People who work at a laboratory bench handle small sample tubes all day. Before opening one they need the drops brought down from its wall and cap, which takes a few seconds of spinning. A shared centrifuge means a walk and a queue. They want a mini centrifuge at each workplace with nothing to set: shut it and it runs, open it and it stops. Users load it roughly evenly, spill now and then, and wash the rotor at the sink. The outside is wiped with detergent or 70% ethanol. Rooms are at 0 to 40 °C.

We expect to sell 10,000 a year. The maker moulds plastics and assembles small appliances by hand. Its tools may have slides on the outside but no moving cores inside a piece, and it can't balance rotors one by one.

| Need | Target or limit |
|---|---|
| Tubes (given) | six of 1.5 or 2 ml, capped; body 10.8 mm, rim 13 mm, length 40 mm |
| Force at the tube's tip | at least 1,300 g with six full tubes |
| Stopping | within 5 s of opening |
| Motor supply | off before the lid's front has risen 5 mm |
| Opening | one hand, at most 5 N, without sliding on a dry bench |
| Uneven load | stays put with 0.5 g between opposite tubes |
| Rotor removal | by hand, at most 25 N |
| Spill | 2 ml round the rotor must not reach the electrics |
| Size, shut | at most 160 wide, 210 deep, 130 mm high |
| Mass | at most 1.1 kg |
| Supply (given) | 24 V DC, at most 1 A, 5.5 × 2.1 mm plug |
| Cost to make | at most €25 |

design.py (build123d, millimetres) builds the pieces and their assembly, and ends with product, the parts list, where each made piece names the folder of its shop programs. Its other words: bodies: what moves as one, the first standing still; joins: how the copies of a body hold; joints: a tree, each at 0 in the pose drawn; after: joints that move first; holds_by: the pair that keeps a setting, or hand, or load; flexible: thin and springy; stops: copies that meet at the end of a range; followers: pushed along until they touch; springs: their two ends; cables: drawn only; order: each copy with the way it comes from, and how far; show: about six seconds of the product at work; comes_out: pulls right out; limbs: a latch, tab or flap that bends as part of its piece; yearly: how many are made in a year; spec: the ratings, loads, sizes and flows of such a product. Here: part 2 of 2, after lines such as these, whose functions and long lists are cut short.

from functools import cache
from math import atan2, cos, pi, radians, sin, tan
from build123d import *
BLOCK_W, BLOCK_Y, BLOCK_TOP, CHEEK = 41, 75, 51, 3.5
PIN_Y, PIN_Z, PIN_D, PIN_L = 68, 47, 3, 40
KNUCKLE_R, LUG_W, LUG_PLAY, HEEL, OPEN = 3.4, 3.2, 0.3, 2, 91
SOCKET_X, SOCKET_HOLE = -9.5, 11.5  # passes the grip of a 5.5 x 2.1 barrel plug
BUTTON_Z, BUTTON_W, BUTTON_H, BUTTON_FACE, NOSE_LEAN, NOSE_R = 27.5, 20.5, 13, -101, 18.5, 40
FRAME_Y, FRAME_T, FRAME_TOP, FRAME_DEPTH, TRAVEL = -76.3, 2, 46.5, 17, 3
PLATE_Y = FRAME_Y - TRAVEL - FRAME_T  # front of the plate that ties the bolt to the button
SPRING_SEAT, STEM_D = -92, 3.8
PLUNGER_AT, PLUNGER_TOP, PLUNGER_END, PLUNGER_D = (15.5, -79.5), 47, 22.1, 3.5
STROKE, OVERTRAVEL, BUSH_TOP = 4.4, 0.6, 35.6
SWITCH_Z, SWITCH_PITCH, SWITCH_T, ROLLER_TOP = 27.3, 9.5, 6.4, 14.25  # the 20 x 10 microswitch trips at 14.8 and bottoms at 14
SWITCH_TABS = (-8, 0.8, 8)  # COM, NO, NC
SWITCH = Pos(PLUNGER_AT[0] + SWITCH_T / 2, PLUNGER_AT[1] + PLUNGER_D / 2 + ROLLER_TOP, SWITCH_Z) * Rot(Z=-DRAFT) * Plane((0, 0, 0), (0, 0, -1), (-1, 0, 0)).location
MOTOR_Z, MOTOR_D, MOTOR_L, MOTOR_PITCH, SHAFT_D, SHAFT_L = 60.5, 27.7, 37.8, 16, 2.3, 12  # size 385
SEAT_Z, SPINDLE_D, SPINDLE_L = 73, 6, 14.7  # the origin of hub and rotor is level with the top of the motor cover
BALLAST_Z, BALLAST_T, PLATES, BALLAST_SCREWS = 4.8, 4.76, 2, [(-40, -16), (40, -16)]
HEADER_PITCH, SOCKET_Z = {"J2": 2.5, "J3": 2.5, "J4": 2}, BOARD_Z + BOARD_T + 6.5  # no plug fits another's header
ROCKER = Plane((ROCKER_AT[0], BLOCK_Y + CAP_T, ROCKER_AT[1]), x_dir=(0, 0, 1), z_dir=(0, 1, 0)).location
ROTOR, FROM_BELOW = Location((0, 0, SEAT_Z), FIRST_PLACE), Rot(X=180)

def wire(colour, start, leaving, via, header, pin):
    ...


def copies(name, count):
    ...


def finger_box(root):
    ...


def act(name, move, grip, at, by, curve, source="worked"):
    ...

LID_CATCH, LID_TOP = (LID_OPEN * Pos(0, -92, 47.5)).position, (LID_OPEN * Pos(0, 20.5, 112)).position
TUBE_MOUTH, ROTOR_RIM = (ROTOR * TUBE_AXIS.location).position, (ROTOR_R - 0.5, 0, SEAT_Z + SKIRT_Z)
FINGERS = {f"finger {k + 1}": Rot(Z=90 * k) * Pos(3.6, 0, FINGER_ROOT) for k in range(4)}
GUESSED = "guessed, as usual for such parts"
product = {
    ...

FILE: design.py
    "joints": [
        {"name": "release", "type": "slide", "on": "frame", "moves": "button", "at": [0, PLATE_Y, BUTTON_Z], "axis": [0, 1, 0], "range": [0, TRAVEL]},
        # 0 is open. Only opening needs the button, by 1.9 of its travel: the closing lid pushes the bolt back itself
        {"name": "lid", "type": "hinge", "on": "frame", "moves": "lid", "at": [0, PIN_Y, PIN_Z], "axis": [1, 0, 0], "range": [0, OPEN],
         "after": {"release": TRAVEL}},
        {"name": "plunger", "type": "slide", "on": "frame", "moves": "plunger", "at": [*PLUNGER_AT, BUSH_TOP], "axis": [0, 0, -1],
         "range": [0, STROKE + OVERTRAVEL]},
        {"name": "lever", "type": "hinge", "on": "frame", "moves": "lever", "at": list((SWITCH * Pos(-8.6, 7.6, SWITCH_T / 2)).position),
         "axis": list(-Plane(SWITCH).z_dir), "range": [0, 10.5]},
        {"name": "power", "type": "hinge", "on": "frame", "moves": "rocker", "at": list((ROCKER * Pos(Z=1)).position), "axis": [1, 0, 0], "range": [0, 20],
         "holds_by": ["Power rocker-1", "Power switch-1"]},
        {"name": "spin", "type": "hinge", "on": "frame", "moves": "spindle", "at": [0, 0, MOTOR_Z], "axis": [0, 0, 1]},
        {"name": "rotor", "type": "slide", "on": "spindle", "moves": "rotor", "at": [0, 0, SEAT_Z], "axis": [0, 0, 1], "range": [0, SPINDLE_L + 1],
         "comes_out": True, "holds_by": ["finger 1", "Hub-1"]},  # all four fingers hold alike
    ],
    # The open lid's stop bears about 20 N at the nose; the body tips at about 4.8 N unless it is held
    "stops": [{"joint": "lid", "at": 0, "between": ["Lid-1", "Housing-1"]}, {"joint": "lid", "at": OPEN, "between": ["Lid-1", "Housing-1"]},
              {"joint": "release", "at": 0, "between": ["Release button-1", "Housing-1"]},
              {"joint": "release", "at": TRAVEL, "between": ["Release button-1", "Latch frame-1"]},
              {"joint": "plunger", "at": 0, "between": ["Switch plunger-1", "Housing-1"]},
              {"joint": "plunger", "at": STROKE + OVERTRAVEL, "between": ["Switch plunger-1", "Latch frame-1"]},
              {"joint": "rotor", "at": 0, "between": ["Rotor-1", "Hub-1"]}],
    # The fingers bend along their whole length, not at a hinge
    "limbs": [{"name": name, "of": "Rotor-1", "box": finger_box(root), "at": list((ROTOR * root).position), "axis": list(-Plane(ROTOR * root).y_dir),
               "range": [0, 4]} for name, root in FINGERS.items()],
    "followers": [*[{"joint": name, "between": [name, "Hub-1"], "toward": -1} for name in FINGERS],
                  {"joint": "plunger", "between": ["Switch plunger-1", "Lid-1"], "toward": -1},
                  {"joint": "lever", "between": ["Lid switch lever-1", "Switch plunger-1"], "toward": -1}],
    "springs": [{"copy": "Button spring-1", "from": ["button", [0, SPRING_SEAT, BUTTON_Z]], "to": ["frame", [0, FRAME_Y, BUTTON_Z]]},
                {"copy": "Plunger spring-1", "from": ["frame", [*PLUNGER_AT, BUSH_TOP]], "to": ["plunger", [*PLUNGER_AT, PLUNGER_TOP - 2]]}],
    "cables": [
        *[wire("red", (ROCKER * Pos(x, 0, -19)).position, [0, -1, 0], [([-14, 46 - x, 30 + x / 2], [-1, 0, 0])], "J2", pin) for pin, x in ((1, 0), (0, 7))],
        *[wire(colour, (SWITCH * Pos(x, -9, SWITCH_T / 2)).position, [0, 1, 0],
               [([20 + 1.5 * pin, -12, 24], [0, 1, 0]), ([16 + 2 * pin, 14, 28], [-0.5, 1, 0])], "J3", pin)
          for x, colour, pin in zip(SWITCH_TABS, ("white", "red", "blue"), (1, 0, 2))],
        *[wire(colour, (x, 1, MOTOR_Z - MOTOR_L - 4), [0, 1, 0], [([4 + 3 * pin, 11, 18], [1, 1, 0]), ([13 + 2 * pin, 25, 27], [0.5, 1, 0])], "J4", pin)
          for colour, x, pin in (("white", -9, 0), ("black", 9, 1))],
    ],
    "order": [
        {"put": ["Housing-1"]},
        {"put": ["Motor cover-1"], "from": [0, 0, 1], "travel": 10},
        {"group": "drive", "steps": [
            {"put": ["Motor bracket-1"]},
            {"put": ["Motor-1", "Motor shaft-1"], "from": [0, 0, -1], "travel": 40},
            {"put": copies("Motor screw, thread lock", 2), "from": [0, 0, 1], "travel": 20},
            {"put": ["Hub-1"], "from": [0, 0, 1], "travel": 15},
            {"put": copies("Isolator", 3), "from": [0, 0, -1], "travel": 20}]},
        {"put": ["@drive"], "from": [0, 0, -1], "travel": 85},
        {"put": copies("Mount washer", 3), "from": [0, 0, -1], "travel": 40},
        {"put": copies("Mount screw", 3), "from": [0, 0, -1], "travel": 45},
        {"put": ["Release button-1"], "path": [[0, 19, 0], [0, 0, -45]]},
        {"put": ["Button spring-1"], "path": [[0, 22, 0], [0, 0, -30]]},
        {"group": "interlock", "steps": [
            {"put": ["Latch frame-1"]},
            {"put": ["Lid switch-1", "Lid switch lever-1", "Lid switch terminals-1"], "from": list(-Plane(SWITCH).y_dir), "travel": 25},
            {"put": copies("Switch nut", 2), "from": list(-Plane(SWITCH).z_dir), "travel": 10},
            {"put": copies("Switch screw", 2), "from": list(Plane(SWITCH).z_dir), "travel": 40},
            {"put": ["Plunger spring-1"], "from": [0, 0, 1], "travel": 15},
            {"put": ["Switch plunger-1"], "from": [0, 0, 1], "travel": 28}]},
        {"put": ["@interlock"], "path": [[-1.4, 4, 0], [2.4, 2, 0], [0, 0, -45]]},
        {"put": copies("Frame screw", 2), "from": [0, 0, -1], "travel": 50},
        {"group": "capped switch", "steps": [
            {"put": ["Power switch-1", "Power rocker-1"]},
            {"put": ["Splash cap-1"], "from": [0, 1, 0], "travel": 12}]},
        {"put": ["@capped switch"], "from": [0, 1, 0], "travel": 25},
        {"group": "bottom", "steps": [
            {"put": ["Base-1"]},
            *[{"put": [plate], "from": [0, 0, 1], "travel": 45} for plate in copies("Ballast", PLATES)],
            {"put": copies("Ballast washer", 2), "from": [0, 0, 1], "travel": 40},
            {"put": copies("Ballast screw", 2), "from": [0, 0, 1], "travel": 45},
            {"put": ["Circuit board-1"], "from": [0, 0, 1], "travel": 40},
            {"put": copies("Board screw", 3), "from": [0, 0, 1], "travel": 45}]},
        {"put": ["@bottom"], "from": [0, 0, -1], "travel": 50},
        {"put": copies("Case screw", 4), "from": [0, 0, -1], "travel": 60},
        {"put": copies("Foot", 14), "from": [0, 0, -1], "travel": 10},
        {"put": ["Lid-1"], "from": [0, 0, 1], "travel": 25},
        {"put": ["Hinge pin-1"], "from": [1, 0, 0], "travel": 45},
        {"put": ["Rotor-1"], "from": [0, 0, 1], "travel": 25},
    ],
    "show": [{"move": {"power": 20}, "seconds": 0.3}, {"move": {"lid": OPEN - 4}, "seconds": 1.1}, {"move": {"release": TRAVEL}, "seconds": 0.1},
             {"move": {"lid": OPEN}, "seconds": 0.2}, {"move": {"release": 0}, "seconds": 0.1}, {"move": {"spin": 2160}, "seconds": 2.6},
             {"move": {"release": TRAVEL}, "seconds": 0.3}, {"move": {"lid": 0}, "seconds": 1.1}, {"move": {"release": 0}, "seconds": 0.2}],
    # watts is what the fuse holds (it runs on about 5), rpm is with four tubes, and rcf is at the tubes' tips, 48 from the axis
    "spec": {"size": [140, None, None], "grams": 929, "volts": 24, "watts": 12, "rpm": 5400, "rcf": 1550, "mates": [["Rotor-1", "tube 1.5 hole"]],
             "meets": ["water", "ethanol"], "range_c": [0, 40], "acts": [
        act("plug in", {"mate": "barrel plug 5.5 x 2.1"}, "Circuit board-1", (SOCKET_X, BLOCK_Y - 3, SOCKET_Z), ["bought socket's contact spring"],
            [[0, 0], [3, 2], [5, 9], [6, 6], [9, 7]], GUESSED),
        act("switch on", {"joint": "power"}, "Power rocker-1", (ROCKER * Pos(6, 0, 4.4)).position, ["bought switch's toggle"],
            [[0, 0], [1, 2.5], [7, 4], [10, 0], [19, -1.5], [20, 3]], GUESSED),  # pressed through the soft splash cap
        act("press release key", {"joint": "release"}, "Release button-1", (0, BUTTON_FACE, BUTTON_Z), ["Button spring-1"],
            [[0, 3.1], [1.8, 4.2], [1.9, 3.5], [TRAVEL, 4.2]]),
        act("lift lid", {"joint": "lid"}, "Lid-1", LID_CATCH, ["Plunger spring-1"], [[OPEN, -1.8], [89.5, -0.9], [89.4, 0.3], [60, 0.2], [24, 0], [0, -0.15]]),
        act("tube into hole", {"mate": "tube 1.5"}, "Rotor-1", TUBE_MOUTH, ["tube sliding in its hole"],
            [[0, 0], [18, 0.05], [37.5, 0.1], [38, 1.5]], GUESSED),
        act("close and latch lid", {"joint": "lid"}, "Lid-1", LID_TOP, ["Plunger spring-1", "bolt's ramp, against the button's spring"],
            [[0, 0.3], [24, 0], [89.3, -0.6], [89.4, 2], [89.7, 2.5], [89.8, 13], [90.2, 16], [90.4, 10], [90.8, 11], [90.9, 4], [OPEN, 4.2]]),
        act("tube from hole", {"mate": "tube 1.5"}, "Rotor-1", TUBE_MOUTH, ["tube sliding in its hole"],
            [[0, 0.3], [1, 0.1], [20, 0.05], [38, 0.03]], GUESSED),
        act("pull rotor off", {"joint": "rotor"}, "Rotor-1", ROTOR_RIM, [["Rotor-1", "Hub-1"]],
            [[0, 7], [0.4, 19], [0.7, 4], [12.8, 4], [13.8, 0.2], [15.7, 0.2]]),
        act("press rotor on", {"joint": "rotor"}, "Rotor-1", ROTOR_RIM, [["Rotor-1", "Hub-1"]],
            [[15.7, 0], [14.2, 0.2], [13, 11], [12.8, 4], [3.3, 4], [3.2, 5], [0.7, 5], [0.4, -5], [0, 5]]),
    ]},
}
